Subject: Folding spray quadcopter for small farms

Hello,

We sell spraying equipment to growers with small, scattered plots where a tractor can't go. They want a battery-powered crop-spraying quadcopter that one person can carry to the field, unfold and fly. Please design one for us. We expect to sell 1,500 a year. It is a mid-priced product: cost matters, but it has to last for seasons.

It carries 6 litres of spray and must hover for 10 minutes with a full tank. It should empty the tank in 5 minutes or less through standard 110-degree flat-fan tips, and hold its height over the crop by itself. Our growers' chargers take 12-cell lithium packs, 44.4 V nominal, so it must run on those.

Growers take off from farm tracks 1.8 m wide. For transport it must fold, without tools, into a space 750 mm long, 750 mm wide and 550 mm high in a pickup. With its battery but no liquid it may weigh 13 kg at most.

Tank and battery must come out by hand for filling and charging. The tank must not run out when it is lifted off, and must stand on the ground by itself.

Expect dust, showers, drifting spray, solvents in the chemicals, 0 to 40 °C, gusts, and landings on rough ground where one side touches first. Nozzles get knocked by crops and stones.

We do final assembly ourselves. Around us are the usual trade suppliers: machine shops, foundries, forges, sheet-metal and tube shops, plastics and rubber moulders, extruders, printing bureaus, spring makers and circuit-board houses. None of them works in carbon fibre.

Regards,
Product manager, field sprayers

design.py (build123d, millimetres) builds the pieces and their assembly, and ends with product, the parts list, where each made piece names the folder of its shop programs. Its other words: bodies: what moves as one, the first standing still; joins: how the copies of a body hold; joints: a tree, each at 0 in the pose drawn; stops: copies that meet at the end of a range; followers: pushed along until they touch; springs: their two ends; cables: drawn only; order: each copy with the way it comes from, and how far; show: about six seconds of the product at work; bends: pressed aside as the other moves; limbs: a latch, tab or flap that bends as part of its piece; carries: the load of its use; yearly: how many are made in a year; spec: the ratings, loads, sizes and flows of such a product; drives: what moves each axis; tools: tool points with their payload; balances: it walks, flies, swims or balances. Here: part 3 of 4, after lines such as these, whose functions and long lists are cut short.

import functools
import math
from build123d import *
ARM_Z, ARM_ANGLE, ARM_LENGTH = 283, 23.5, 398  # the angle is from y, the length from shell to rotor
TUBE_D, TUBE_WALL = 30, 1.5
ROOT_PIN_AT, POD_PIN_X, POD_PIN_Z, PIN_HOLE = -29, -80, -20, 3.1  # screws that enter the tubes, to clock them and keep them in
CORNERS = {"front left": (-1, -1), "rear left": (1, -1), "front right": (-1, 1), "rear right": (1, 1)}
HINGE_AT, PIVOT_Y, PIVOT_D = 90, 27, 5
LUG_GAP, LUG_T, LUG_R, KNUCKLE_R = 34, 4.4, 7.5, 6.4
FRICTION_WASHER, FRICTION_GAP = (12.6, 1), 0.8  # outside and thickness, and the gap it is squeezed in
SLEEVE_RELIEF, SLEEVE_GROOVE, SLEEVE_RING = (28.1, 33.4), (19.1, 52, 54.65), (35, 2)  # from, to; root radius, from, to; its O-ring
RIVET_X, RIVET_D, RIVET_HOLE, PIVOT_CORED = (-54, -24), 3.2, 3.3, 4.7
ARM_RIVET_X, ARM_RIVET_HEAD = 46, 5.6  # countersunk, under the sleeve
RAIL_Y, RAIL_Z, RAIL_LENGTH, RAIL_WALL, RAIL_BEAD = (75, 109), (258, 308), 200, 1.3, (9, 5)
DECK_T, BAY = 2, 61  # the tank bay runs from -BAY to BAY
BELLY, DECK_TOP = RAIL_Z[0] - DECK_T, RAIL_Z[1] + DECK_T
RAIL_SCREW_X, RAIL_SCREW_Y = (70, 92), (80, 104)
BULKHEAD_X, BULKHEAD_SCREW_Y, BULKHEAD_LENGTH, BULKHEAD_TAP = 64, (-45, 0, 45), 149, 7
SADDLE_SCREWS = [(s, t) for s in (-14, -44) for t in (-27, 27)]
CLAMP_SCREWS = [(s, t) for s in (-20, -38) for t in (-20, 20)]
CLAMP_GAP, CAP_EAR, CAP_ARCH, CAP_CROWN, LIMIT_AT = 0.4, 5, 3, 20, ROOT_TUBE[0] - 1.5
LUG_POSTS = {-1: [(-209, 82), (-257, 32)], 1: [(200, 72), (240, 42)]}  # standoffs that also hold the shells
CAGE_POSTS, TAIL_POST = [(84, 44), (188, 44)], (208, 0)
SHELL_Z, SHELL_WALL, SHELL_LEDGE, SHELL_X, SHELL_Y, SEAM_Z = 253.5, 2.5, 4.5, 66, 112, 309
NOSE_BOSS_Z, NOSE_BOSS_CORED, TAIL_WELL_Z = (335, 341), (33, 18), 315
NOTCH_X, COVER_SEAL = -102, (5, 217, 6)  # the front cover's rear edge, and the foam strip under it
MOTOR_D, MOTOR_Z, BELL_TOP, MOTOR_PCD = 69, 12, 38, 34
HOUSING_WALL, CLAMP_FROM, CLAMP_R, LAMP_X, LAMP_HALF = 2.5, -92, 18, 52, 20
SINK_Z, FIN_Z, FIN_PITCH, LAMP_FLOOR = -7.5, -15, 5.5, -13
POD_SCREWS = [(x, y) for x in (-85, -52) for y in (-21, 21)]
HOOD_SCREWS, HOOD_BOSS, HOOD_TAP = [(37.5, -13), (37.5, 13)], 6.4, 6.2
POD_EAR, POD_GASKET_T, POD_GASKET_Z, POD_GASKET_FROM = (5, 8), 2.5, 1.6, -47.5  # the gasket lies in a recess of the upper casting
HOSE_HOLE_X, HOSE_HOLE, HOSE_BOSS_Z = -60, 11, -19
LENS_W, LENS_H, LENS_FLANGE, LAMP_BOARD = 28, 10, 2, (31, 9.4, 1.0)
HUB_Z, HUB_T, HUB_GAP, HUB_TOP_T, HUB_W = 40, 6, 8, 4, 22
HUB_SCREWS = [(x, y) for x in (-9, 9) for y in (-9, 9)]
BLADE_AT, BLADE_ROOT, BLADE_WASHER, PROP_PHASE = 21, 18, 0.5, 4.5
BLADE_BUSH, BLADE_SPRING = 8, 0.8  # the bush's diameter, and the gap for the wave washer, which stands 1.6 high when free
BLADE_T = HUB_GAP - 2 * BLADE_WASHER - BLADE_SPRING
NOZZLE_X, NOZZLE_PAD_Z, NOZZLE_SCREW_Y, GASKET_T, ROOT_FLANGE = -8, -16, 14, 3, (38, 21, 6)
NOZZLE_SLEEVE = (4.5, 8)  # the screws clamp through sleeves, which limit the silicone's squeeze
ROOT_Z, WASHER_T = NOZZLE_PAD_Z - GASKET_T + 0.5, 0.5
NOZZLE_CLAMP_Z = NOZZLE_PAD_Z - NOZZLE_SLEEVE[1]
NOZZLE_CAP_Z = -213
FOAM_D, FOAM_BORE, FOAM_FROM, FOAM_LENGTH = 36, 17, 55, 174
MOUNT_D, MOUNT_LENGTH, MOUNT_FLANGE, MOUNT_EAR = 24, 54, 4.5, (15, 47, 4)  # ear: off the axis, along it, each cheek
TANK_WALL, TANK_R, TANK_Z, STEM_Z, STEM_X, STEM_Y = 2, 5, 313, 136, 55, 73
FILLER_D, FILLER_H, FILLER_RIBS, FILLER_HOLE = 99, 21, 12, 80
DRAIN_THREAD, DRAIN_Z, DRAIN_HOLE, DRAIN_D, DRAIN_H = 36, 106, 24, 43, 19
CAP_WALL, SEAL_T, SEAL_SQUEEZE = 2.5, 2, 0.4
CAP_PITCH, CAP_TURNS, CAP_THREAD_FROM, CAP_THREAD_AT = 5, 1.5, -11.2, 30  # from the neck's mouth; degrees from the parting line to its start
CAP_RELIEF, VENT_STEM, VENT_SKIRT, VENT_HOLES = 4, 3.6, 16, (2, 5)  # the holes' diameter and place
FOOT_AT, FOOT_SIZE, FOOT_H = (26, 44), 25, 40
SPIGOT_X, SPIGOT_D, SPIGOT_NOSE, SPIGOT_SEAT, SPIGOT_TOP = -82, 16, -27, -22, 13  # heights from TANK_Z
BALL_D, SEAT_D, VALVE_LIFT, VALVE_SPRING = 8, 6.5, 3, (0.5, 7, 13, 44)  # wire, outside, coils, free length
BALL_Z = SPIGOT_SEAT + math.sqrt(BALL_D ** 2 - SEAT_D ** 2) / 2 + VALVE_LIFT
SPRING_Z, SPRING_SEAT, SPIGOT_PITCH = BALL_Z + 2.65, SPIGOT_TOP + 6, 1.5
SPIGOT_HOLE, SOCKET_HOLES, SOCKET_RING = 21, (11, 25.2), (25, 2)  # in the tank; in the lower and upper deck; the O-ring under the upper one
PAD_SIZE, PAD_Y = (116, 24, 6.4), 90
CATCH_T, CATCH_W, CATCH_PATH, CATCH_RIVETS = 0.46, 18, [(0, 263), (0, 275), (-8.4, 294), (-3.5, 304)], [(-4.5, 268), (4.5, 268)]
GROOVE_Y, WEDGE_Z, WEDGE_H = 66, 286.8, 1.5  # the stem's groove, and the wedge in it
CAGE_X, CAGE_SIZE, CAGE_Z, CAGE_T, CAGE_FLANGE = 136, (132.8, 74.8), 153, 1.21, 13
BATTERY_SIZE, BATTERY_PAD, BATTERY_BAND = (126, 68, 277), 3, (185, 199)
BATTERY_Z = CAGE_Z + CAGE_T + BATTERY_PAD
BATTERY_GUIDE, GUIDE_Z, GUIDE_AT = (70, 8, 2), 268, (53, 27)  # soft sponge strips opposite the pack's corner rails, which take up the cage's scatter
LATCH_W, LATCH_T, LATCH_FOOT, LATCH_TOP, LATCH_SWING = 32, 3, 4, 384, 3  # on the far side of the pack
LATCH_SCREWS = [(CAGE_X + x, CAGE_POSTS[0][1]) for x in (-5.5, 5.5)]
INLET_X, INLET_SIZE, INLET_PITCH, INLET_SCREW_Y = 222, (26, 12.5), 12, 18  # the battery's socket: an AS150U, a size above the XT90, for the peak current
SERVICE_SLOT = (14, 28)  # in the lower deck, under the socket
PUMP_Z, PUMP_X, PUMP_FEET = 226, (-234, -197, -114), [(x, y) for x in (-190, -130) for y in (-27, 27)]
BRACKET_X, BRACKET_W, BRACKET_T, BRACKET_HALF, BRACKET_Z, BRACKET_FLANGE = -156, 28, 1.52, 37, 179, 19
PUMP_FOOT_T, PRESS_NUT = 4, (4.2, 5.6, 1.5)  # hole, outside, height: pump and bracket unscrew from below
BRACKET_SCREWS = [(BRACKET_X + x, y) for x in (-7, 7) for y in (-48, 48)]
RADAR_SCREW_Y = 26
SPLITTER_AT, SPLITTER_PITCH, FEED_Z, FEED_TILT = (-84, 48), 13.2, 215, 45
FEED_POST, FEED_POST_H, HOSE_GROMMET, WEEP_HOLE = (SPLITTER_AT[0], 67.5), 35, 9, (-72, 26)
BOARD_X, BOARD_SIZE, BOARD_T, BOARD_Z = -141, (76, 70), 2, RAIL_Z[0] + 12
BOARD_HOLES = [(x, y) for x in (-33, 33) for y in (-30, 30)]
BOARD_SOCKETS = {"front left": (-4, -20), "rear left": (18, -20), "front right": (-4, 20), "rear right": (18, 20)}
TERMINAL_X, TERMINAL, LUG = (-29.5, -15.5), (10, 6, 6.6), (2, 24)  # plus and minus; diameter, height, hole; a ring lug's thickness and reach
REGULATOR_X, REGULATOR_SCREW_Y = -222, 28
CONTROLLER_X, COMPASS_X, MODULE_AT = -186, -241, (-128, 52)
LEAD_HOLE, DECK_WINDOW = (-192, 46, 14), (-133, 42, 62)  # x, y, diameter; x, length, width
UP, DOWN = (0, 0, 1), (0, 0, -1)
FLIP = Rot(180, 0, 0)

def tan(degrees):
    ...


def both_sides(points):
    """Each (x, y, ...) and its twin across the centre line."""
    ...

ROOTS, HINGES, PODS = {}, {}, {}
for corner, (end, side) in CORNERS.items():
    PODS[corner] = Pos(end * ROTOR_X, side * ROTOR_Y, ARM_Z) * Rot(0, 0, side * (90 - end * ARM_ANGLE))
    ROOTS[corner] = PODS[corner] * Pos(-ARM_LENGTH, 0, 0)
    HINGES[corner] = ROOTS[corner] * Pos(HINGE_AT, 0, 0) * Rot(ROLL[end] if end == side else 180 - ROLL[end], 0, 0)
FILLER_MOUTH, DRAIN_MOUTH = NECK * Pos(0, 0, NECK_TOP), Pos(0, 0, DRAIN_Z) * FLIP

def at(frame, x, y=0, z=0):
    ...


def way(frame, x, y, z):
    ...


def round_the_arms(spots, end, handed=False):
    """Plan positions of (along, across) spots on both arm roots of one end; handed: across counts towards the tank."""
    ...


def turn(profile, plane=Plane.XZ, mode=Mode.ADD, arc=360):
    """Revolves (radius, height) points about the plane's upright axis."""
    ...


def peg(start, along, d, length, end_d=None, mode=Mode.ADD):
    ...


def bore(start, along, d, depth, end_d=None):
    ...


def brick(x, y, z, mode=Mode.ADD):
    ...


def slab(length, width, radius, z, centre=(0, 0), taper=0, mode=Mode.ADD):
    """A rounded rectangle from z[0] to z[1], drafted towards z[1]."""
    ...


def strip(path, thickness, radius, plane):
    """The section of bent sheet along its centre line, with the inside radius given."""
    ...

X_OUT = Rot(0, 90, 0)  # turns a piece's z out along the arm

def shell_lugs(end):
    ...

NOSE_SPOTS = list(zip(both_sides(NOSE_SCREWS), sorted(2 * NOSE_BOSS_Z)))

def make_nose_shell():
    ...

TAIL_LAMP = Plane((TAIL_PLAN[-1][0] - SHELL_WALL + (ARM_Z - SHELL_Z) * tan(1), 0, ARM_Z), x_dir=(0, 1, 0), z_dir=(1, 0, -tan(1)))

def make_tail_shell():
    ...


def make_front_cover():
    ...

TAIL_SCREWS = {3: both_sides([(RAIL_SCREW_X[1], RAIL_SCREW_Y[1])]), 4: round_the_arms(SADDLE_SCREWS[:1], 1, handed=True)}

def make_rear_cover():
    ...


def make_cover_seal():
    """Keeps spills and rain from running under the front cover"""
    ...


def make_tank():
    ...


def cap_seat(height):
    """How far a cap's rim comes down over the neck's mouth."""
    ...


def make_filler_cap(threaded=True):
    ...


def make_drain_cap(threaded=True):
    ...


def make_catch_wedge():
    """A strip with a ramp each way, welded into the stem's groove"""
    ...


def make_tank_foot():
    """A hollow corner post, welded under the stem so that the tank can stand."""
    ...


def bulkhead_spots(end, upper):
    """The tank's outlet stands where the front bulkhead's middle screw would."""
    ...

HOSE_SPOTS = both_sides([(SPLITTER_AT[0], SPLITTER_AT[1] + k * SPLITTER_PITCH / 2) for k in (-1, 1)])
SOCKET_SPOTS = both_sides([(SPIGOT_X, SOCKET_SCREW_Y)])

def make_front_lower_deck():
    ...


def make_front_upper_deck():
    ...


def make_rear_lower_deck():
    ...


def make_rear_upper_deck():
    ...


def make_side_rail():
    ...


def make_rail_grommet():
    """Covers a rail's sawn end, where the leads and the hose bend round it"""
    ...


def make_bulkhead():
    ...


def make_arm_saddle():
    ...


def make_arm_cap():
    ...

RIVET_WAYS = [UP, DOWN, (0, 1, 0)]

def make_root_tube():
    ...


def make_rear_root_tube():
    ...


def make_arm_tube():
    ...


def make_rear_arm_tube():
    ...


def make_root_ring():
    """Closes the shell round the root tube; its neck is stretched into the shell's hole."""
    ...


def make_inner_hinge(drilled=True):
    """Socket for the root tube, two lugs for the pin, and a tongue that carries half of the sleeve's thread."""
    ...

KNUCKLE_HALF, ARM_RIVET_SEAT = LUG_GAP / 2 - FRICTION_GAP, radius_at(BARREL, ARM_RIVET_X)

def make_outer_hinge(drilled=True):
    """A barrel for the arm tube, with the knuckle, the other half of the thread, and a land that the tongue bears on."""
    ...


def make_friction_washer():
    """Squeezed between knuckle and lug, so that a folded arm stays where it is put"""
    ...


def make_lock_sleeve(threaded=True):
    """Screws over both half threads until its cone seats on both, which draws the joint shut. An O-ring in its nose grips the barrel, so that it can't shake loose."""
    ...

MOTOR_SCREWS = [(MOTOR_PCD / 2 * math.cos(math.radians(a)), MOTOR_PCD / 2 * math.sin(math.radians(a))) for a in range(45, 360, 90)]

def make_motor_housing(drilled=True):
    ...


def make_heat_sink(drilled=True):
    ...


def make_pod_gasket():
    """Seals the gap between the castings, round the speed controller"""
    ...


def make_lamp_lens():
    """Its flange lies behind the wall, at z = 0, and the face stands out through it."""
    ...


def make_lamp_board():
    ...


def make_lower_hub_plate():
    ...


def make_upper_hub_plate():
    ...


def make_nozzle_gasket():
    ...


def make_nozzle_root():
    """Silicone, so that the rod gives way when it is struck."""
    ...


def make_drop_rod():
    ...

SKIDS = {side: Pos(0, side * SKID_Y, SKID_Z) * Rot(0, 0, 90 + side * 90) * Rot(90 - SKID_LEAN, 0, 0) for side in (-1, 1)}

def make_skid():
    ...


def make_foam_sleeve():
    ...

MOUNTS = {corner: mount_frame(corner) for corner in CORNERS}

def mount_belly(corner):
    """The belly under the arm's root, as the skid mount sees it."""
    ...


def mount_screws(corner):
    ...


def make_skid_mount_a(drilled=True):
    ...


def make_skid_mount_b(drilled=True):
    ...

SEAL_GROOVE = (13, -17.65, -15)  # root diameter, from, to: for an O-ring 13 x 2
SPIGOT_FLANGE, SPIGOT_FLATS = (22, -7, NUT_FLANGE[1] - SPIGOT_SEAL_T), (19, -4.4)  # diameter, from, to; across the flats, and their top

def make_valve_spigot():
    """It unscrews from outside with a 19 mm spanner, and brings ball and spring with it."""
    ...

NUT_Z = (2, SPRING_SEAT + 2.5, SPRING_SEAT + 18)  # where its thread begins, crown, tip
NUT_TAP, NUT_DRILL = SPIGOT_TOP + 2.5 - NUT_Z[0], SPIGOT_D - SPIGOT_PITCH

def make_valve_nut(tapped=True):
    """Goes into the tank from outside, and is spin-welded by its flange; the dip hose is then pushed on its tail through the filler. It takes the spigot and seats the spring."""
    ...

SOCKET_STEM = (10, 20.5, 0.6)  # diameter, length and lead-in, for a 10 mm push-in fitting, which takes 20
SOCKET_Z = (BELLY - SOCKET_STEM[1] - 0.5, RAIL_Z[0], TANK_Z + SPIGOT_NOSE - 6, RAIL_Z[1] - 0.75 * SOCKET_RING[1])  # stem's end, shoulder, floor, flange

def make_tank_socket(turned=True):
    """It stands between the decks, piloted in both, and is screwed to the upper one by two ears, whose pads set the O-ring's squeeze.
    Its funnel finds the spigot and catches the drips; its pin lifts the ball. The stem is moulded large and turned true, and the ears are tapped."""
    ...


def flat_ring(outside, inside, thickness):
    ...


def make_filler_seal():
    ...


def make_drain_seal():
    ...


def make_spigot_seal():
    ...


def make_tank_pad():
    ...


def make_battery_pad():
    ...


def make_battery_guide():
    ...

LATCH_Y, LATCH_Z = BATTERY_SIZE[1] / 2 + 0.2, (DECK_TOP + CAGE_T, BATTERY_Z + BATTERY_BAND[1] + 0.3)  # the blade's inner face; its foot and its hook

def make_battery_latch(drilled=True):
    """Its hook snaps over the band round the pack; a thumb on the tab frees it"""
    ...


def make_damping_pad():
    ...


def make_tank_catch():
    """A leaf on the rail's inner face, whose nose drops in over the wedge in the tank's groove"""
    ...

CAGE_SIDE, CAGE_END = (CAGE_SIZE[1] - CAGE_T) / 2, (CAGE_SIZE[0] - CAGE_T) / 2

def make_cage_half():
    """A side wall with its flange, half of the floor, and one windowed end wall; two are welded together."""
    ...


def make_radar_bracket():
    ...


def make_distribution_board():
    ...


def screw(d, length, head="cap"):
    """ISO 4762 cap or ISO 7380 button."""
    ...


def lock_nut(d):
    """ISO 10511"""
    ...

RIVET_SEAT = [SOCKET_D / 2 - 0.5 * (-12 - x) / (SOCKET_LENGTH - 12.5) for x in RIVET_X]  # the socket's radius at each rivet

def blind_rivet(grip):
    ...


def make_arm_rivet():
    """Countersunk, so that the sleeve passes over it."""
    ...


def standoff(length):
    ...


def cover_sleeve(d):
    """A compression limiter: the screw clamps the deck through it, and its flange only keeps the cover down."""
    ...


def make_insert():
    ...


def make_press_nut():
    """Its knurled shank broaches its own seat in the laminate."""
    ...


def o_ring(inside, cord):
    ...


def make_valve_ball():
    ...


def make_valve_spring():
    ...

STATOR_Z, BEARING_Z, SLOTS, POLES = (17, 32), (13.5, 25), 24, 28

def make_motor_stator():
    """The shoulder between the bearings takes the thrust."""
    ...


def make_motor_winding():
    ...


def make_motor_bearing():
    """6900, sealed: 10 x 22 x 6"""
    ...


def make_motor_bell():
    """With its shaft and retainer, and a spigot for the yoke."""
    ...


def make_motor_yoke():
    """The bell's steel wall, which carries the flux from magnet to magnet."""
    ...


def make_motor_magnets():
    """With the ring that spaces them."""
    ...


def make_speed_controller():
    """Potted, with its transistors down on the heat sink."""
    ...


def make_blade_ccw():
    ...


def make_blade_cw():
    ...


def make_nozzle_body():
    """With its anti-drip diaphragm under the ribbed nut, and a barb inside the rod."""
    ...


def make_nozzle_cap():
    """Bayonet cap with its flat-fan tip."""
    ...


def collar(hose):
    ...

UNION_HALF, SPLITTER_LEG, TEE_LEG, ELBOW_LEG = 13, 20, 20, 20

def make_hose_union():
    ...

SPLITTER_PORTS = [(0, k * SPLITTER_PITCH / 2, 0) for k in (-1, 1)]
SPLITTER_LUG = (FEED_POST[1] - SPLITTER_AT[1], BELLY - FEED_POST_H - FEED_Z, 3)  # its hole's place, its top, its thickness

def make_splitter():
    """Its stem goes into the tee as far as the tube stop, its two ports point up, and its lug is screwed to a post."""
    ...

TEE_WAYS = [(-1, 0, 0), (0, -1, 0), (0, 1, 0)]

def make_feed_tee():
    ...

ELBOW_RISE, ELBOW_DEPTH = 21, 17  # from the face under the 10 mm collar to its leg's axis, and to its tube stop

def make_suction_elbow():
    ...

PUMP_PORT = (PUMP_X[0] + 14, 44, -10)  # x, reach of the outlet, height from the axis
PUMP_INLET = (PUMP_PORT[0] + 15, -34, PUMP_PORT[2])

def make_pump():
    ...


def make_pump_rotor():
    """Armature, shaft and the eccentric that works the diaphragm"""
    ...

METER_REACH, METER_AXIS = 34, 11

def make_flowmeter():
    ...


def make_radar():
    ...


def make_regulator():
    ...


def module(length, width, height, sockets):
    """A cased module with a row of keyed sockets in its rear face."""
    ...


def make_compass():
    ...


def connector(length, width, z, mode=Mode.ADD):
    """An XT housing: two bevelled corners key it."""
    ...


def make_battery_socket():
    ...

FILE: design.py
def make_battery_plug():
    length, width = INLET_SIZE
    with BuildPart() as plug:
        connector(length - 2.5, width - 2.4, (2.5, 14))
        connector(length, width, (14, 38))
    return plug.part


def make_terminal():
    d, height, hole = TERMINAL
    with BuildPart() as terminal:
        turn([(2.5, -BOARD_T), (hole / 2 - 0.05, -BOARD_T), (hole / 2 - 0.05, 0), (d / 2, 0), (d / 2, height), (2.5, height)])
    return terminal.part


def make_ring_lug():
    """Its barrel, crimped on the lead, points to -y."""
    thick, reach = LUG
    with BuildPart() as lug:
        slab(10, 19, 4.9, (0, thick), (0, -4.5))
        peg((0, -reach, 3.5), (0, 1, 0), 7, 13)
        bore((0, -reach, 3.5), (0, 1, 0), 4.5, 11)
        bore((0, 0, 0), UP, 5.3, thick)
    return lug.part


def make_xt60_socket():
    with BuildPart() as socket:
        connector(15.6, 8.2, (0, 13))
        connector(13.6, 6.2, (6, 13), Mode.SUBTRACT)
    return socket.part


def make_xt60_plug():
    with BuildPart() as plug:
        connector(13.64, 6.24, (6, 13))
        connector(15.6, 8.2, (13, 20))
    return plug.part


def make_battery():
    length, width, height = BATTERY_SIZE
    top = height - 3
    with BuildPart() as battery:
        slab(length - 4, width - 4, 5, (3, top))
        slab(length - 1, width - 1, 6, BATTERY_BAND)
        slab(length - 1, width - 1, 6, (2, 17))
        for x in (-1, 1):
            for y in (-1, 1):
                rail = (x * (length / 2 - 10), y * (width / 2 - 7))
                slab(20, 14, 3, (3, height), rail)  # corner rails
                slab(20, 14, 3, (3, 0), rail, taper=25)  # their feet lead the pack in
        with BuildSketch(Plane.XZ):
            with BuildLine():
                ThreePointArc((5 - length / 2, top - 1), (0, height + 19), (length / 2 - 5, top - 1))
            trace(line_width=2.5)
        extrude(amount=11, both=True)  # handle
        extrude(strip([(k * x, z) for k in (-1, 1) for x, z in [(42, top), (31, top), (12, height + 17.5)][::-k]], 1.5, 8, Plane.XZ), 10, both=True)  # its inner strap
        brick((3, 41), (-width / 2, 3 - width / 2), (height - 24, height - 10), Mode.SUBTRACT)  # flap over the balance port
        brick((7, 10), (-width / 2, 4.5 - width / 2), (height - 21, height - 13), Mode.SUBTRACT)  # its nail notch
        for y in ((-28, -16), (16, 28)):
            brick((-32, 32), y, (top - 0.6, height), Mode.SUBTRACT)  # charge gauge and label
        peg((length / 2 - 3, 0, BATTERY_BAND[1] + 12), (1, 0, 0), 17, 5)  # grommet, just above the band, which keeps the lead short
    return battery.part


def make_strainer():
    """Goes in with the dip hose on its tail. Its skirt snaps into the drain, whose cap closes it from below."""
    r = DRAIN_HOLE / 2 - 0.1
    with BuildPart() as strainer:
        turn([(r - 1, -1), (r + 1.2, -1), (r + 1.2, 0), (r, 0), (r, TANK_WALL), (r + 0.5, TANK_WALL + 0.1), (r - 0.3, 4.5), (10, 5.5), (10, 26), (4, 28), (4, 40), (2.75, 40), (2.75, 26), (8.8, 24),
              (8.8, 4.8), (r - 1, 3.8)])
        for z in (9, 15, 21):
            for along in ((1, 0, 0), (0, 1, 0)):
                bore(Vector(0, 0, z) - Vector(along) * 11, along, 4, 22)
    return strainer.part


def make_vent_valve():
    """Its skirt lies under the crown, pressed on the air holes: suction lifts it, and liquid shuts it."""
    stem, skirt = VENT_STEM / 2, VENT_SKIRT / 2
    with BuildPart() as valve:
        turn([(0, -1.8), (3, -1.6), (skirt, -0.4), (skirt, 0.2), (skirt - 1, 0.2), (skirt - 1.5, -0.25), (3, -0.6), (stem, -0.6), (stem, CAP_WALL), (stem + 0.6, CAP_WALL), (stem - 0.4, CAP_WALL + 1.6),
              (0, CAP_WALL + 1.6)])
    return valve.part


def make_hose_grommet():
    with BuildPart() as grommet:
        turn([(3, -1.5), (6.8, -1.5), (6.8, 0), (5.25, 0), (5.25, 5), (4.2, 6.2), (3, 6.2)])
    return grommet.part


def make_blind_grommet():
    width, length = SERVICE_SLOT
    with BuildPart() as grommet:
        for out, z in ((3, (-1.5, 0)), (0, (0, DECK_T)), (1.4, (DECK_T, DECK_T + 1.2))):
            slab(width + out, length + out, (width + out) / 2 - 1, z)
        slab(width - 3, length - 3, width / 2 - 2.5, (-1.5, DECK_T), mode=Mode.SUBTRACT)
    return grommet.part


def grommet(hole):
    r = hole / 2
    with BuildPart() as ring:
        turn([(r - 1.5, -1.5), (r + 1.5, -1.5), (r + 1.5, 0), (r, 0), (r, DECK_T), (r + 1.5, DECK_T), (r + 1.5, DECK_T + 1.5), (r - 1.5, DECK_T + 1.5)])
    return ring.part


# Where the copies stand
def from_above(spots, z, frame=Pos()):
    return [frame * Pos(x, y, z) for x, y, *_ in spots]


def from_below(spots, z, frame=Pos()):
    return [place * FLIP for place in from_above(spots, z, frame)]


def facing(point, along):
    return Plane(Vector(point), z_dir=Vector(along)).location


def on_each(frames, *places):
    return [frame * place for frame in frames.values() for place in places]


ROTORS = {c: PODS[c] * Rot(0, 0, -math.prod(CORNERS[c]) * PROP_PHASE) for c in CORNERS}
SPIN = {c: -math.prod(CORNERS[c]) for c in CORNERS}  # 1: anticlockwise from above
BLADE_Z = HUB_Z + HUB_T + BLADE_WASHER + BLADE_T / 2
BLADES = {c: [ROTORS[c] * Rot(0, 0, a) * Pos(BLADE_AT, 0, BLADE_Z) for a in (90, -90)] for c in CORNERS}
HUB_TOP = HUB_Z + HUB_T + HUB_GAP + HUB_TOP_T
PIVOTS = {c: HINGES[c] * Pos(0, PIVOT_Y, 0) * (Pos() if math.prod(CORNERS[c]) > 0 else FLIP) for c in CORNERS}
LAMP = Pos(LAMP_X - HOUSING_WALL - 0.4, 0, -LENS_H / 2 - CLAMP_GAP) * Plane.YZ.location
UNION = facing((-45, 0, -50), (-0.55, 0, 0.835))  # it hangs between its two hoses
TEE = Pos(SPLITTER_AT[0], 0, FEED_Z) * Rot(0, -FEED_TILT, 0)
SPLITTERS = [Pos(x, y, FEED_Z) * Rot(0, 0, 180 * (y < 0)) for x, y in both_sides([SPLITTER_AT])]
ELBOW = Pos(SPIGOT_X, 0, SOCKET_Z[0] + ELBOW_DEPTH - ELBOW_RISE) * Rot(0, 0, 215)
VALVE, BOARD = Pos(SPIGOT_X, 0, TANK_Z), Pos(BOARD_X, 0, BOARD_Z)
METER = Pos(BRACKET_X, 0, BRACKET_Z + BRACKET_T)
BATTERY, PUMP_AT = Pos(CAGE_X, 0, BATTERY_Z), Pos(0, 0, PUMP_Z)
HALF_TURNS = [Pos(), Rot(0, 0, 180)]
FILLER_CAP, DRAIN_CAP = FILLER_MOUTH * Pos(0, 0, -cap_seat(FILLER_H)), DRAIN_MOUTH * Pos(0, 0, -cap_seat(DRAIN_H))

RAIL_SPOTS = both_sides([(end * x, y) for end in (-1, 1) for x in RAIL_SCREW_X for y in RAIL_SCREW_Y])
BULKHEAD_SPOTS = bulkhead_spots(-1, False) + bulkhead_spots(1, False)
SADDLE_SPOTS = round_the_arms(SADDLE_SCREWS, -1) + round_the_arms(SADDLE_SCREWS, 1)
LUG_SPOTS, POST_SPOTS, CAGE_SPOTS = shell_lugs(-1) + shell_lugs(1), both_sides(LUG_POSTS[-1] + LUG_POSTS[1]), both_sides(CAGE_POSTS)
BOARD_SPOTS, NOZZLE_SPOTS = [(BOARD_X + x, y) for x, y in BOARD_HOLES], both_sides([(NOZZLE_X, NOZZLE_SCREW_Y)])
FEED_SPOTS, REGULATOR_SPOTS, INLET_SPOTS = (both_sides([spot]) for spot in (FEED_POST, (REGULATOR_X, REGULATOR_SCREW_Y), (INLET_X, INLET_SCREW_Y)))
BLADE_SPOTS, TERMINAL_SPOTS = both_sides([(0, BLADE_AT)]), [(BOARD_X + x, 0) for x in TERMINAL_X]
STANDOFF_SPOTS = [*POST_SPOTS, *CAGE_SPOTS, TAIL_POST]
LOWER_SCREWS = [*(s for s in RAIL_SPOTS if s not in LUG_SPOTS), *BULKHEAD_SPOTS, *CAGE_SPOTS, TAIL_POST, *BOARD_SPOTS]
UPPER_SCREWS = [*(s for s in RAIL_SPOTS if s not in TAIL_SCREWS[3]), *POST_SPOTS, TAIL_POST]
BULKHEAD_SCREWS = bulkhead_spots(-1, True) + bulkhead_spots(1, True)  # button heads, which stay clear of the tank
UPPER_SADDLE_SCREWS = [s for s in SADDLE_SPOTS if s not in TAIL_SCREWS[4]]
BOARD_TOP, FRONT_HINGES, REAR_HINGES = BOARD_Z + BOARD_T, *([HINGES[c] for c in CORNERS if CORNERS[c][0] == end] for end in (-1, 1))
GUIDES = [Plane(spot, x_dir=UP, z_dir=inwards).location for k in (-1, 1)
          for spot, inwards in (((k * GUIDE_AT[0], CAGE_SIDE - CAGE_T / 2, GUIDE_Z), (0, -1, 0)), ((CAGE_END - CAGE_T / 2, k * GUIDE_AT[1], GUIDE_Z), (-1, 0, 0)))]
RAIL_ENDS = [Plane((end * RAIL_LENGTH / 2, sum(RAIL_Y) / 2, ARM_Z), x_dir=(0, 1, 0), z_dir=(end, 0, 0)).location for end in (-1, 1)]
XT60_PLACES = [BOARD * Pos(x, y, BOARD_T) * Rot(0, 0, 180 * (y > 0)) for x, y in BOARD_SOCKETS.values()]
MOUNT_EAR_Y = MOUNT_EAR[2] + 0.8 - (MOUNT_EAR[1] - 3) * tan(0.6)

if __name__ == "__main__":
    m3 = {length: screw(3, length) for length in (6, 8, 10, 12, 14, 16, 20, 25)}
    m4 = {length: screw(4, length) for length in (10, 16)}
    button = screw(3, 8, "button")
    nut, lens, lamp_board, collar_6, collar_8 = lock_nut(3), make_lamp_lens(), make_lamp_board(), collar(6), collar(8)
    blades, mounts = {1: make_blade_ccw(), -1: make_blade_cw()}, {1: make_skid_mount_a(), -1: make_skid_mount_b()}

    def copies_of(piece, places):
        return [place * piece for place in places]

    assembly = Compound(children=[
        Pos(0, 0, BELLY) * make_front_lower_deck(),  # Front lower deck-1
        Pos(0, 0, BELLY) * make_rear_lower_deck(),  # Rear lower deck-1
        Pos(0, 0, RAIL_Z[1]) * make_front_upper_deck(),  # Front upper deck-1
        Pos(0, 0, RAIL_Z[1]) * make_rear_upper_deck(),  # Rear upper deck-1
        Pos() * make_nose_shell(),  # Nose shell-1
        Pos() * make_tail_shell(),  # Tail shell-1
        Pos() * make_front_cover(),  # Front cover-1
        Pos() * make_rear_cover(),  # Rear cover-1
        *copies_of(make_side_rail(), HALF_TURNS),  # Side rail
        *copies_of(make_rail_grommet(), [half * place for half in HALF_TURNS for place in RAIL_ENDS]),  # Rail grommet
        *copies_of(make_bulkhead(), [half * Pos(-BULKHEAD_X, 0, ARM_Z) for half in HALF_TURNS]),  # Bulkhead
        *copies_of(standoff(RAIL_Z[1] - RAIL_Z[0]), from_above(STANDOFF_SPOTS, RAIL_Z[0])),  # Standoff
        *copies_of(m3[8], from_below(LOWER_SCREWS, BELLY)),  # Lower deck screw
        *copies_of(m3[10], from_below(LUG_SPOTS, SHELL_Z)),  # Shell screw
        *copies_of(m3[8], from_above(UPPER_SCREWS, DECK_TOP)),  # Upper deck screw
        *copies_of(button, from_above(BULKHEAD_SCREWS, DECK_TOP)),  # Bulkhead screw
        *copies_of(m4[10], from_below(SADDLE_SPOTS, BELLY)),  # Lower saddle screw
        *copies_of(m4[10], from_above(UPPER_SADDLE_SCREWS, DECK_TOP)),  # Upper saddle screw
        *copies_of(make_insert(), [Pos(*spot, z) for spot, z in NOSE_SPOTS]),  # Cover insert
        *copies_of(m3[8], [Pos(*spot, z + 3) for spot, z in NOSE_SPOTS]),  # Front cover screw
        Pos(NOTCH_X - COVER_SEAL[0] / 2 + 0.4, 0, DECK_TOP) * make_cover_seal(),  # Cover seal-1
        *copies_of(cover_sleeve(3), from_above(TAIL_SCREWS[3], DECK_TOP)),  # Cover screw sleeve
        *copies_of(cover_sleeve(4), from_above(TAIL_SCREWS[4], DECK_TOP)),  # Cover bolt sleeve
        *copies_of(m3[12], from_above(TAIL_SCREWS[3], TAIL_WELL_Z)),  # Rear cover screw
        *copies_of(m4[16], from_above(TAIL_SCREWS[4], TAIL_WELL_Z)),  # Rear cover bolt
        TAIL_LAMP.location * lens,  # Tail lens-1
        TAIL_LAMP.location * Pos(0, 0, -LENS_FLANGE - LAMP_BOARD[2]) * lamp_board,  # Tail lamp board-1

        *copies_of(make_arm_saddle(), ROOTS.values()),  # Arm saddle
        *copies_of(make_arm_cap(), ROOTS.values()),  # Arm cap
        *copies_of(m3[10], on_each(ROOTS, *from_above(CLAMP_SCREWS, CLAMP_GAP + CAP_EAR))),  # Clamp screw
        *copies_of(m3[8], on_each(ROOTS, Pos(LIMIT_AT, 0, CAP_CROWN))),  # Limit screw
        *copies_of(m3[8], on_each(ROOTS, Pos(ROOT_PIN_AT, 0, CAP_CROWN))),  # Root pin screw

        *copies_of(make_root_tube(), FRONT_HINGES),  # Root tube
        *copies_of(make_rear_root_tube(), REAR_HINGES),  # Rear root tube
        *copies_of(make_root_ring(), on_each(ROOTS, X_OUT)),  # Root ring
        *copies_of(make_inner_hinge(), HINGES.values()),  # Inner hinge
        *copies_of(blind_rivet(RIVET_SEAT[0] + 0.4 - TUBE_D / 2 + TUBE_WALL), on_each(HINGES, *(facing(Vector(x, 0, 0) + Vector(w) * r, w) for w in RIVET_WAYS for x, r in zip(RIVET_X, RIVET_SEAT)))),  # Hinge rivet
        *copies_of(screw(PIVOT_D, 50, "button"), on_each(PIVOTS, Pos(0, 0, LUG_GAP / 2 + LUG_T))),  # Pivot bolt
        *copies_of(lock_nut(PIVOT_D), on_each(PIVOTS, Pos(0, 0, -LUG_GAP / 2 - LUG_T) * FLIP)),  # Pivot nut
        *copies_of(make_outer_hinge(), HINGES.values()),  # Outer hinge
        *copies_of(make_friction_washer(), on_each(PIVOTS, *(half * Pos(0, 0, KNUCKLE_HALF + (FRICTION_GAP - FRICTION_WASHER[1]) / 2) for half in (Pos(), FLIP)))),  # Friction washer
        *copies_of(make_lock_sleeve(), on_each(HINGES, X_OUT)),  # Lock sleeve
        *copies_of(o_ring(*SLEEVE_RING), on_each(HINGES, X_OUT * Pos(0, 0, sum(SLEEVE_GROOVE[1:]) / 2))),  # Sleeve O-ring
        *copies_of(make_arm_tube(), FRONT_HINGES),  # Arm tube
        *copies_of(make_rear_arm_tube(), REAR_HINGES),  # Rear arm tube
        *copies_of(make_arm_rivet(), on_each(HINGES, *(facing(Vector(ARM_RIVET_X, 0, 0) + Vector(w) * ARM_RIVET_SEAT, w) for w in RIVET_WAYS))),  # Arm rivet

        *copies_of(make_motor_housing(), PODS.values()),  # Motor housing
        *copies_of(make_heat_sink(), PODS.values()),  # Heat sink
        *copies_of(make_pod_gasket(), on_each(PODS, Pos(0, 0, (POD_GASKET_Z - CLAMP_GAP - POD_GASKET_T) / 2))),  # Pod gasket
        *copies_of(m3[12], on_each(PODS, *from_above(POD_SCREWS, POD_EAR[0]))),  # Pod screw
        *copies_of(button, on_each(PODS, Pos(POD_PIN_X, 0, POD_PIN_Z) * FLIP)),  # Pod pin screw
        *copies_of(flat_ring(6, 3.2, POD_GASKET_Z + CLAMP_GAP), on_each(PODS, *from_above(HOOD_SCREWS, -CLAMP_GAP))),  # Hood spacer
        *copies_of(m3[20], on_each(PODS, *from_below(HOOD_SCREWS, LAMP_FLOOR))),  # Hood screw
        *copies_of(make_hose_grommet(), on_each(PODS, Pos(HOSE_HOLE_X, 0, HOSE_BOSS_Z))),  # Hose grommet
        *copies_of(make_speed_controller(), on_each(PODS, Pos(0, 0, SINK_Z + HOUSING_WALL))),  # Speed controller
        *copies_of(lens, on_each(PODS, LAMP)),  # Lamp lens
        *copies_of(lamp_board, on_each(PODS, LAMP * Pos(0, 0, -LENS_FLANGE - LAMP_BOARD[2]))),  # Lamp board
        *copies_of(make_motor_stator(), PODS.values()),  # Motor stator
        *copies_of(make_motor_winding(), PODS.values()),  # Motor winding
        *copies_of(make_motor_bearing(), on_each(PODS, *(Pos(0, 0, z) for z in BEARING_Z))),  # Motor bearing
        *copies_of(screw(4, 8, "button"), on_each(PODS, *from_below(MOTOR_SCREWS, MOTOR_Z - HOUSING_WALL))),  # Motor screw
        *copies_of(make_motor_bell(), ROTORS.values()),  # Motor bell
        *copies_of(make_motor_yoke(), ROTORS.values()),  # Motor yoke
        *copies_of(make_motor_magnets(), ROTORS.values()),  # Motor magnets
        *copies_of(make_lower_hub_plate(), on_each(ROTORS, Pos(0, 0, HUB_Z))),  # Lower hub plate
        *copies_of(make_upper_hub_plate(), on_each(ROTORS, Pos(0, 0, HUB_TOP - HUB_TOP_T))),  # Upper hub plate
        *copies_of(flat_ring(6, 3.2, HUB_GAP), on_each(ROTORS, *from_above(HUB_SCREWS, HUB_Z + HUB_T))),  # Hub spacer
        *copies_of(m3[25], on_each(ROTORS, *from_above(HUB_SCREWS, HUB_TOP))),  # Hub screw
        *copies_of(screw(5, 18, "button"), on_each(ROTORS, *from_above(BLADE_SPOTS, HUB_TOP))),  # Blade bolt
        *copies_of(flat_ring(BLADE_BUSH, 5.1, HUB_GAP), on_each(ROTORS, *from_above(BLADE_SPOTS, HUB_Z + HUB_T))),  # Blade bush
        *copies_of(flat_ring(17, BLADE_BUSH + 0.2, BLADE_WASHER), [p * Pos(0, 0, z) for c in CORNERS for z in (-BLADE_T / 2 - BLADE_WASHER, BLADE_T / 2) for p in BLADES[c]]),  # Blade washer
        *copies_of(flat_ring(16, 8.4, 0.5), [p * Pos(0, 0, BLADE_T / 2 + BLADE_WASHER) for c in CORNERS for p in BLADES[c]]),  # Blade spring
        *copies_of(blades[-1], [p for c in CORNERS if SPIN[c] < 0 for p in BLADES[c]]),  # Blade CW
        *copies_of(blades[1], [p for c in CORNERS if SPIN[c] > 0 for p in BLADES[c]]),  # Blade CCW

        *copies_of(make_nozzle_gasket(), on_each(PODS, Pos(NOZZLE_X, 0, ROOT_Z))),  # Nozzle gasket
        *copies_of(make_nozzle_root(), on_each(PODS, Pos(NOZZLE_X, 0, ROOT_Z))),  # Nozzle root
        *copies_of(flat_ring(NOZZLE_SLEEVE[0], 3.2, NOZZLE_SLEEVE[1]), on_each(PODS, *from_above(NOZZLE_SPOTS, NOZZLE_CLAMP_Z))),  # Nozzle sleeve
        *copies_of(flat_ring(7, 3.2, WASHER_T), on_each(PODS, *from_below(NOZZLE_SPOTS, NOZZLE_CLAMP_Z))),  # Nozzle washer
        *copies_of(m3[16], on_each(PODS, *from_below(NOZZLE_SPOTS, NOZZLE_CLAMP_Z - WASHER_T))),  # Nozzle screw
        *copies_of(make_drop_rod(), on_each(PODS, Pos(NOZZLE_X, 0, 0))),  # Drop rod
        *copies_of(make_nozzle_body(), on_each(PODS, Pos(NOZZLE_X, 0, 0))),  # Nozzle body
        *copies_of(make_nozzle_cap(), on_each(PODS, Pos(NOZZLE_X, 0, NOZZLE_CAP_Z))),  # Nozzle cap
        *copies_of(make_hose_union(), on_each(PODS, UNION)),  # Hose union
        *copies_of(collar_6, on_each(PODS, UNION * Pos(0, 0, UNION_HALF), UNION * FLIP * Pos(0, 0, UNION_HALF))),  # Union collar

        *copies_of(make_skid(), SKIDS.values()),  # Skid
        *copies_of(make_foam_sleeve(), on_each(SKIDS, Pos(FOAM_FROM, 0, 0), Pos(-FOAM_FROM - FOAM_LENGTH, 0, 0))),  # Foam sleeve
        *copies_of(mounts[1], [MOUNTS[c] for c in CORNERS if SPIN[c] < 0]),  # Skid mount A
        *copies_of(mounts[-1], [MOUNTS[c] for c in CORNERS if SPIN[c] > 0]),  # Skid mount B
        *copies_of(m3[12], [MOUNTS[c] * facing(spot, -mount_belly(c).z_dir) for c in CORNERS for spot in mount_screws(c)]),  # Mount screw
        *copies_of(m3[14], on_each(MOUNTS, facing((MOUNT_EAR[0], MOUNT_EAR_Y, MOUNT_EAR[1]), (0, 1, 0)))),  # Skid clamp screw
        *copies_of(nut, on_each(MOUNTS, facing((MOUNT_EAR[0], -MOUNT_EAR_Y, MOUNT_EAR[1]), (0, -1, 0)))),  # Skid clamp nut

        Pos() * make_tank(),  # Tank-1
        *copies_of(make_tank_foot(), [Pos(e * FOOT_AT[0], s * FOOT_AT[1], STEM_Z) * Rot(0, 0, math.degrees(math.atan2(s, e)) - 45) for e, s in CORNERS.values()]),  # Tank foot
        *copies_of(make_catch_wedge(), [half * Plane((0, GROOVE_Y, WEDGE_Z), x_dir=(-1, 0, 0), z_dir=(0, 1, 0)).location for half in HALF_TURNS]),  # Catch wedge
        FILLER_CAP * make_filler_cap(),  # Filler cap-1
        FILLER_MOUTH * Pos(0, 0, -SEAL_SQUEEZE) * make_filler_seal(),  # Filler seal-1
        FILLER_CAP * Pos(0, 0, FILLER_H - CAP_WALL) * make_vent_valve(),  # Vent valve-1
        DRAIN_CAP * make_drain_cap(),  # Drain cap-1
        DRAIN_MOUTH * Pos(0, 0, -SEAL_SQUEEZE) * make_drain_seal(),  # Drain seal-1
        Pos(0, 0, DRAIN_Z) * make_strainer(),  # Strainer-1
        VALVE * make_valve_spigot(),  # Valve spigot-1
        VALVE * Pos(0, 0, SPIGOT_FLANGE[2]) * make_spigot_seal(),  # Spigot seal-1
        VALVE * Pos(0, 0, sum(SEAL_GROOVE[1:]) / 2) * o_ring(SEAL_GROOVE[0], 2),  # Spigot O-ring-1
        VALVE * Pos(0, 0, BALL_Z) * make_valve_ball(),  # Valve ball-1
        VALVE * Pos(0, 0, SPRING_Z) * make_valve_spring(),  # Valve spring-1
        VALVE * make_valve_nut(),  # Valve nut-1
        Pos(SPIGOT_X, 0, 0) * make_tank_socket(),  # Tank socket-1
        Pos(SPIGOT_X, 0, (SOCKET_Z[3] + RAIL_Z[1]) / 2) * o_ring(*SOCKET_RING),  # Socket O-ring-1
        *copies_of(button, from_above(SOCKET_SPOTS, DECK_TOP)),  # Tank socket screw
        *copies_of(make_tank_pad(), [half * Pos(0, PAD_Y, RAIL_Z[1]) for half in HALF_TURNS]),  # Tank pad
        *copies_of(make_tank_catch(), HALF_TURNS),  # Tank catch
        *copies_of(blind_rivet(CATCH_T + RAIL_WALL), [half * facing((x, RAIL_Y[0] - CATCH_T, z), (0, -1, 0)) for half in HALF_TURNS for x, z in CATCH_RIVETS]),  # Catch rivet

        PUMP_AT * make_pump(),  # Pump-1
        PUMP_AT * make_pump_rotor(),  # Pump rotor-1
        *copies_of(collar_8, [PUMP_AT * facing(PUMP_INLET, (1, 0, 0)), PUMP_AT * facing(PUMP_PORT, (0, 1, 0))]),  # Pump collar
        *copies_of(make_press_nut(), from_above(PUMP_FEET + BRACKET_SCREWS, RAIL_Z[0]) + from_below(LATCH_SCREWS, RAIL_Z[1])),  # Press nut
        *copies_of(m3[8], from_below(PUMP_FEET, BELLY - PUMP_FOOT_T)),  # Pump screw
        Pos() * make_radar_bracket(),  # Radar bracket-1
        *copies_of(m3[6], from_below(BRACKET_SCREWS, BELLY - BRACKET_T)),  # Bracket screw
        Pos(BRACKET_X, 0, BRACKET_Z) * make_radar(),  # Radar-1
        METER * make_flowmeter(),  # Flowmeter-1
        *copies_of(collar_8, [METER * facing((end * METER_REACH, 0, METER_AXIS), (end, 0, 0)) for end in (-1, 1)]),  # Meter collar
        *copies_of(m3[10], from_above(both_sides([(0, RADAR_SCREW_Y)]), 3, METER)),  # Radar screw
        ELBOW * make_suction_elbow(),  # Suction elbow-1
        ELBOW * facing((ELBOW_LEG, 0, 0), (1, 0, 0)) * collar_8,  # Elbow collar-1
        ELBOW * Pos(0, 0, ELBOW_RISE) * collar(SOCKET_STEM[0]),  # Stem collar-1
        TEE * make_feed_tee(),  # Feed tee-1
        *copies_of(collar_8, [TEE * facing(Vector(w) * TEE_LEG, w) for w in TEE_WAYS]),  # Tee collar
        *copies_of(make_splitter(), SPLITTERS),  # Splitter
        *copies_of(collar_6, [place * Pos(x, y, SPLITTER_LEG) for place in SPLITTERS for x, y, _ in SPLITTER_PORTS]),  # Splitter collar
        *copies_of(standoff(FEED_POST_H), from_below(FEED_SPOTS, BELLY)),  # Feed post
        *copies_of(m3[8], from_above(FEED_SPOTS, RAIL_Z[0]) + from_below(FEED_SPOTS, BELLY - FEED_POST_H - SPLITTER_LUG[2])),  # Feed post screw
        *copies_of(grommet(HOSE_GROMMET), from_above(HOSE_SPOTS, BELLY)),  # Deck grommet

        *copies_of(make_cage_half(), [Pos(CAGE_X, 0, 0) * half for half in HALF_TURNS]),  # Cage half
        *copies_of(m3[10], from_above(CAGE_SPOTS, DECK_TOP + CAGE_T)),  # Cage screw
        BATTERY * Pos(0, 0, -BATTERY_PAD) * make_battery_pad(),  # Battery pad-1
        *copies_of(make_battery_guide(), [Pos(CAGE_X, 0, 0) * half * place for half in HALF_TURNS for place in GUIDES]),  # Battery guide
        Pos() * make_battery_latch(),  # Battery latch-1
        *copies_of(m3[10], from_above(LATCH_SCREWS, LATCH_Z[0] + LATCH_FOOT)),  # Latch screw
        BATTERY * make_battery(),  # Battery-1
        Pos(INLET_X, 0, DECK_TOP) * make_battery_plug(),  # Battery plug-1
        Pos(INLET_X, 0, DECK_TOP) * make_battery_socket(),  # Battery socket-1
        *copies_of(m3[10], from_above(INLET_SPOTS, DECK_TOP + 2.5)),  # Socket screw
        *copies_of(nut, from_below(INLET_SPOTS, RAIL_Z[1])),  # Socket nut
        *copies_of(standoff(BOARD_Z - RAIL_Z[0]), from_above(BOARD_SPOTS, RAIL_Z[0])),  # Board spacer
        BOARD * make_distribution_board(),  # Distribution board-1
        *copies_of(m3[6], from_above(BOARD_HOLES, BOARD_T, BOARD)),  # Board screw
        *copies_of(make_terminal(), from_above(TERMINAL_SPOTS, BOARD_TOP)),  # Board terminal
        *copies_of(make_ring_lug(), from_above(TERMINAL_SPOTS, BOARD_TOP + TERMINAL[1])),  # Ring lug
        *copies_of(screw(5, 8, "button"), from_above(TERMINAL_SPOTS, BOARD_TOP + TERMINAL[1] + LUG[0])),  # Terminal screw
        *copies_of(make_xt60_socket(), XT60_PLACES),  # Motor socket
        *copies_of(make_xt60_plug(), XT60_PLACES),  # Motor plug
        Pos(REGULATOR_X, 0, RAIL_Z[0]) * make_regulator(),  # Pump regulator-1
        *copies_of(m3[10], from_above(REGULATOR_SPOTS, RAIL_Z[0] + 2.5)),  # Equipment screw
        *copies_of(nut, from_below(REGULATOR_SPOTS, BELLY)),  # Equipment nut
        Pos(*LEAD_HOLE[:2], BELLY) * grommet(LEAD_HOLE[2]),  # Grommet-1
        Pos(INLET_X, 0, BELLY) * make_blind_grommet(),  # Blind grommet-1
        Pos(CONTROLLER_X, 0, DECK_TOP) * make_damping_pad(),  # Damping pad-1
        Pos(CONTROLLER_X, 0, DECK_TOP + 4) * module(52, 72, 22, 11),  # Flight controller-1
        Pos(COMPASS_X, 0, DECK_TOP) * make_compass(),  # Satellite receiver-1
        Pos(*MODULE_AT, DECK_TOP) * Rot(0, 0, -90) * module(36, 26, 14, 3),  # Power module-1
        Pos(MODULE_AT[0], -MODULE_AT[1], DECK_TOP) * Rot(0, 0, 90) * module(36, 26, 12, 2),  # Radio receiver-1
    ])


# The product
def own(piece, k, each=1):
    """The copies of a piece that belong to corner k (0 to 3)."""
    return [f"{piece}-{k * each + n + 1}" for n in range(each)]


def every(piece, count):
    return own(piece, 0, count)


def at_spots(piece, spots, wanted):
    """Those copies of a piece, one at each of spots, that stand at the wanted ones."""
    return [f"{piece}-{n}" for n, spot in enumerate(spots, 1) if any(math.dist(spot, other) < 0.01 for other in wanted)]


def made(material, finish, **more):
    return {"material": material, "finish": finish, **more}


def bought(name, finish, material, grams, **more):
    return {"bought": name, "finish": finish, "material": material, "grams": grams, **more}


def thread(male, d, pitch, start, end):
    return {"male": male, "d": d, "pitch": pitch, "from": list(start), "to": list(end)}


def taps(d, spots, top, bottom):
    return [thread(False, d, {3: 0.5, 4: 0.7, 5: 0.8}[d], (x, y, top), (x, y, bottom)) for x, y in spots]


CARBON, NYLON, ALLOY, SHEET = "phenolic laminate", "PA6-GF30", "aluminium 6063-T6", "aluminium 5052-H32"
BLACK, DARK, ORANGE, BLUE, SATIN = "#232426 plastic", "#2e2f31 plastic", "#f58a2e plastic", "#2434d8 plastic", "#262729 paint"
ANODISED = "#262729 anodised"
MOTOR = "brushless outrunner motor 6215, 180 rpm/V, 44.4 V, 2500 W peak, with two sealed 6900 bearings"
PUMP, BATTERY_PACK = "diaphragm pump with brushed motor, 12 V 25 W, 3.5 bar, 5 L/min, with 8 mm push-in ports", "lithium polymer battery 12S 44.4 V 12 Ah 25C with 150 A 70 V main fuse in its case, protection board, thermistor and AS150U lead"
NOZZLE, UNION_NAME = "spray nozzle with anti-drip diaphragm, screen and 110-01 flat-fan cap", "push-in union 6 mm"
TEE_NAME, ELBOW_NAME, SPLITTER_NAME = "push-in tee 8 mm", "push-in reducing elbow 10 to 8 mm", "plug-in twin elbow, 8 mm stem to 2 x 6 mm push-in, with fixing lug"
METER_NAME = "pulse flowmeter 0.2 to 6 L/min, 5 V, with 8 mm push-in ports"

pieces = {
    **{name: made(CARBON, BLACK) for name in ("Front lower deck", "Rear lower deck", "Front upper deck", "Rear upper deck", "Drop rod")},
    **{name: made(NYLON, DARK) for name in ("Nose shell", "Tail shell", "Inner hinge", "Outer hinge", "Lock sleeve", "Skid mount A", "Skid mount B")},
    **{name: made("PC-ABS", ORANGE) for name in ("Front cover", "Rear cover")},
    **{name: made(ALLOY, ANODISED) for name in ("Side rail", "Bulkhead", "Arm saddle", "Arm cap", "Skid")},
    **{name: made("aluminium A380", SATIN) for name in ("Motor housing", "Heat sink")},
    **{name: made("aluminium 6061-T6", ANODISED) for name in ("Root tube", "Rear root tube", "Arm tube", "Rear arm tube", "Lower hub plate", "Upper hub plate")},
    **{name: made(SHEET, SATIN) for name in ("Cage half", "Radar bracket")},
    **{name: made("rubber EPDM", "black rubber") for name in ("Root ring", "Pod gasket", "Tank pad", "Rail grommet")},
    **{name: made("rubber FKM", "black rubber") for name in ("Filler seal", "Drain seal", "Spigot seal")},  # 50 Shore A; it bears the solvents in sprays
    **{name: made("silicone", "black rubber") for name in ("Nozzle root", "Nozzle gasket")},
    **{name: made("foam", "black rubber") for name in ("Foam sleeve", "Battery pad", "Battery guide", "Damping pad", "Cover seal")},
    "Friction washer": made("rubber NBR", "black rubber"),  # 70 Shore A
    "Battery latch": made("acetal (POM)", BLACK),
    "Lamp lens": made("PC", "#4cf058 plastic"),
    "Tail lens": made("PC", "clear", folder="lamp_lens"),
    "Lamp board": made("FR4", "green"),
    "Tail lamp board": made("FR4", "green", folder="lamp_board"),
    "Distribution board": made("FR4", "green"),
    "Tank": made("HDPE", "#e9e9ea plastic"),
    "Tank foot": made("HDPE", DARK),
    "Catch wedge": made("HDPE", "#e9e9ea plastic"),
    "Filler cap": made("PP", BLACK),
    "Drain cap": made("PP", "#c9c9cb plastic"),
    "Valve spigot": made("acetal (POM)", BLACK, threads=[thread(True, SPIGOT_D, SPIGOT_PITCH, (0, 0, 0), (0, 0, SPIGOT_TOP))]),
    "Valve nut": made("HDPE", "#e9e9ea plastic", threads=[thread(False, SPIGOT_D, SPIGOT_PITCH, (0, 0, NUT_Z[0]), (0, 0, NUT_Z[0] + NUT_TAP))]),
    "Tank socket": made("acetal (POM)", BLACK),
    "Valve spring": made("stainless steel 316", "stainless steel"),
    "Tank catch": made("stainless spring steel 301", "stainless steel", flexible=True),
}
pieces = {name: {"folder": name.lower().replace(" ", "_")} | entry for name, entry in pieces.items()}

# Screws in metal threads get medium threadlocker, but for those in the covers and at the terminals; the tank socket's go dry into its acetal; the others have lock nuts
for standard, names in {
        "ISO4762 M3x6": ["Bracket screw", "Board screw"],
        "ISO4762 M3x8": ["Lower deck screw", "Upper deck screw", "Front cover screw", "Limit screw", "Root pin screw", "Pump screw", "Feed post screw"],
        "ISO4762 M3x10": ["Shell screw", "Clamp screw", "Equipment screw", "Radar screw", "Cage screw", "Latch screw", "Socket screw"],
        "ISO4762 M3x12": ["Rear cover screw", "Pod screw", "Mount screw"],
        "ISO4762 M3x14": ["Skid clamp screw"], "ISO4762 M3x16": ["Nozzle screw"], "ISO4762 M3x20": ["Hood screw"], "ISO4762 M3x25": ["Hub screw"],
        "ISO4762 M4x10": ["Lower saddle screw", "Upper saddle screw"], "ISO4762 M4x16": ["Rear cover bolt"],
        "ISO7380 M3x8": ["Bulkhead screw", "Pod pin screw", "Tank socket screw"], "ISO7380 M4x8": ["Motor screw"], "ISO7380 M5x8": ["Terminal screw"], "ISO7380 M5x18": ["Blade bolt"], "ISO7380 M5x50": ["Pivot bolt"],
        "ISO10511 M5": ["Pivot nut"], "ISO10511 M3": ["Skid clamp nut", "Equipment nut", "Socket nut"], "ISO7089 M3": ["Nozzle washer"], "DIN137 M8": ["Blade spring"]}.items():
    pieces |= {name: {"bought": standard, "finish": "stainless steel", "material": "stainless steel 304"} for name in names}

pieces |= {
    "Cover insert": {"bought": "INSERT M3x6"},
    "Valve ball": {"bought": "BALL 8", "finish": "stainless steel", "material": "stainless steel 316"},
    "Spigot O-ring": {"bought": "ORING 13x2", "material": "rubber FKM"},  # kept greased with silicone, so that the tank lifts out lightly
    "Socket O-ring": {"bought": "ORING 25x2", "material": "rubber FKM"},
    "Sleeve O-ring": {"bought": "ORING 35x2", "material": "rubber NBR"},
    **{name: bought(f"aluminium hexagon spacer M3 x {length}, threaded, 5.5 across flats", "plain aluminium", "aluminium", round(0.055 * length, 1), threads=taps(3, [(0, 0)], 0, length))
       for name, length in (("Standoff", RAIL_Z[1] - RAIL_Z[0]), ("Board spacer", BOARD_Z - RAIL_Z[0]), ("Feed post", FEED_POST_H))},
    "Cover screw sleeve": bought("flanged compression limiter M3 x 5", "stainless steel", "stainless steel 304", 0.5),
    "Cover bolt sleeve": bought("flanged compression limiter M4 x 5", "stainless steel", "stainless steel 304", 0.8),
    "Blade bush": bought("ground spacer sleeve M5 x 8, bore 5.1, outside 8", "stainless steel", "stainless steel 303", 1.9),
    "Hub spacer": bought("aluminium round spacer M3 x 8, plain, outside 6", "plain aluminium", "aluminium", 0.44),
    "Hood spacer": bought("round spacer M3 x 2, bore 3.2, outside 6, nylon", "white plastic", "PA6", 0.05),
    "Nozzle sleeve": bought("round spacer M3 x 8, bore 3.2, outside 4.5", "stainless steel", "stainless steel 304", 0.5),
    "Press nut": bought("knurled broaching nut M3 for a 4.2 mm hole in laminate", "stainless steel", "stainless steel 303", 0.3, threads=taps(3, [(0, 0)], PRESS_NUT[2], -1.5)),
    "Hinge rivet": bought("blind rivet 3.2 x 10, dome, stainless steel, grip 5 to 6.5", "stainless steel", "stainless steel 304", 1.1, set=True),
    "Arm rivet": bought("blind rivet 3.2 x 8, countersunk, stainless steel, grip 3 to 5", "stainless steel", "stainless steel 304", 0.8, set=True),
    "Catch rivet": bought("blind rivet 3.2 x 6, dome, stainless steel, grip 0.5 to 3", "stainless steel", "stainless steel 304", 0.8, set=True),
    "Blade washer": bought("PTFE washer 8.2 x 17 x 0.5", BLACK, "PTFE", 0.2),
    "Blade CW": bought("folding propeller blade 23 x 8.8 inch, clockwise", "#4a4b4d plastic", "carbon-filled nylon", 30),
    "Blade CCW": bought("folding propeller blade 23 x 8.8 inch, anticlockwise", "#4a4b4d plastic", "carbon-filled nylon", 30),
    "Motor stator": bought(MOTOR, "blackened steel", "electrical steel", 115, threads=taps(4, MOTOR_SCREWS, MOTOR_Z, MOTOR_Z + 7)),
    "Motor winding": bought(MOTOR, "copper", "copper", 70),
    "Motor bearing": bought(MOTOR, "steel", "bearing steel", 9),
    "Motor bell": bought(MOTOR, ANODISED, "aluminium", 45, threads=taps(3, HUB_SCREWS, HUB_Z, HUB_Z - 8)),
    "Motor yoke": bought(MOTOR, SATIN, "mild steel", 58),
    "Motor magnets": bought(MOTOR, "nickel", "neodymium", 24),
    "Speed controller": bought("potted field-oriented speed controller, 44.4 V 80 A, with current telemetry and 5 V lamp output", BLACK, "epoxy", 45),
    "Nozzle body": bought(NOZZLE, DARK, "PA6", 24),
    "Nozzle cap": bought(NOZZLE, "#17b417 plastic", "acetal (POM)", 8),
    "Hose union": bought(UNION_NAME, BLACK, "PBT", 4),
    "Union collar": bought(UNION_NAME, BLUE, "acetal (POM)", 0.3),
    "Suction elbow": bought(ELBOW_NAME, BLACK, "PBT", 8),
    "Elbow collar": bought(ELBOW_NAME, BLUE, "acetal (POM)", 0.4),
    "Stem collar": bought(ELBOW_NAME, BLUE, "acetal (POM)", 0.5),
    "Feed tee": bought(TEE_NAME, BLACK, "PBT", 10),
    "Tee collar": bought(TEE_NAME, BLUE, "acetal (POM)", 0.4),
    "Splitter": bought(SPLITTER_NAME, BLACK, "PBT", 14),
    "Splitter collar": bought(SPLITTER_NAME, BLUE, "acetal (POM)", 0.3),
    "Strainer": bought("suction strainer 24 mm, 50 mesh, 8 mm tail", "white plastic", "PP", 5),
    "Vent valve": bought("umbrella vent valve, 16 mm skirt, for a 3.6 mm hole", "black rubber", "silicone", 0.4),
    "Grommet": bought("rubber grommet for a 14 mm hole in a 2 mm panel", "black rubber", "rubber EPDM", 0.7),
    "Deck grommet": bought("rubber grommet for a 9 mm hole in a 2 mm panel", "black rubber", "rubber EPDM", 0.4),
    "Hose grommet": bought("push-in rubber sleeve for a 10 mm hole, bore 6", "black rubber", "rubber EPDM", 0.6),
    "Blind grommet": bought("oval blind grommet for a 28 x 14 mm slot in a 2 mm panel", "black rubber", "rubber EPDM", 1.3),
    "Pump": bought(PUMP, DARK, "PA6", 220),
    "Pump rotor": bought(PUMP, "copper", "steel", 80),
    "Pump collar": bought(PUMP, BLUE, "acetal (POM)", 0.4),
    "Flowmeter": bought(METER_NAME, DARK, "acetal (POM)", 35),
    "Meter collar": bought(METER_NAME, BLUE, "acetal (POM)", 0.4),
    "Radar": bought("millimetre-wave height radar 24 GHz, 5 V 1.5 W", DARK, "PC", 85, threads=taps(3, both_sides([(0, RADAR_SCREW_Y)]), 0, -7)),
    "Pump regulator": bought("pump regulator, 15 to 60 V in, 12 V 6 A out", BLACK, "ABS", 72),
    "Flight controller": bought("agricultural flight controller with inertial unit and barometer, 5 V 3 W", "#3b3d42 paint", "aluminium", 85),
    "Satellite receiver": bought("satellite receiver with compass, 5 V 0.5 W, on its foot", "white plastic", "ABS", 35),
    "Power module": bought("power module, 11 to 60 V in, 5 V 3 A out, with voltage sensing", "#3b3d42 paint", "aluminium", 25),
    "Radio receiver": bought("radio receiver 2.4 GHz, 5 V 0.3 W", BLACK, "ABS", 14),
    "Battery": bought(BATTERY_PACK, "#cfc9c9 plastic", "ABS", 3250),
    "Battery plug": bought(BATTERY_PACK, "#e8a81c plastic", "PA6", 15),
    "Battery socket": bought("AS150U anti-spark panel socket, 70 A continuous, 150 A peak", "#e8a81c plastic", "PA6", 20),
    "Board terminal": bought("solder-in screw terminal M5, 150 A", "tin", "brass", 3.5, threads=taps(5, [(0, 0)], TERMINAL[1], -BOARD_T)),

    "Ring lug": bought("crimp ring lug M5 for 8 AWG", "tin", "copper", 4),
    "Motor socket": bought("XT60 board socket, 60 A", "#e8a81c plastic", "PA6", 3.5),
    "Motor plug": bought("XT60 plug, 60 A", "#e8a81c plastic", "PA6", 3.5),
}

TANK_VALVE = ["Valve spigot-1", "Spigot seal-1", "Spigot O-ring-1", "Valve spring-1", "Valve nut-1"]
bodies = {"frame": [], "tank": ["Tank-1", *every("Tank foot", 4), *every("Catch wedge", 2), "Strainer-1", *TANK_VALVE], "filler cap": ["Filler cap-1", "Filler seal-1", "Vent valve-1"],
          "drain cap": ["Drain cap-1", "Drain seal-1"], "valve ball": ["Valve ball-1"], "battery": ["Battery-1", "Battery plug-1"], "pump rotor": ["Pump rotor-1"]}
joints = [
    {"name": "tank lift", "type": "slide", "on": "frame", "moves": "tank", "at": [0, 0, ARM_Z], "axis": UP, "range": [0, 230], "comes_out": True},
    *({"name": cap, "type": "screw", "on": "tank", "moves": cap, "at": mouth.position, "axis": way(mouth, *UP), "pitch": CAP_PITCH, "range": [0, 1080], "comes_out": True}
      for cap, mouth in (("filler cap", FILLER_MOUTH), ("drain cap", DRAIN_MOUTH))),
    {"name": "tank valve", "type": "slide", "on": "tank", "moves": "valve ball", "at": at(VALVE, 0, 0, BALL_Z), "axis": UP, "range": [-VALVE_LIFT, 0]},
    {"name": "battery lift", "type": "slide", "on": "frame", "moves": "battery", "at": [CAGE_X, 0, ARM_Z], "axis": UP, "range": [0, 230], "comes_out": True,
     "after": {"battery latch": LATCH_SWING}, "holds_by": "hand"},
    {"name": "pump", "type": "hinge", "on": "frame", "moves": "pump rotor", "at": [PUMP_X[1], 0, PUMP_Z], "axis": [1, 0, 0]},
]
drives = [{"joint": "pump", "by": ["Pump-1", "Pump rotor-1"], "rated": 0.05, "peak": 0.15, "speed": 21000}]
stops = []
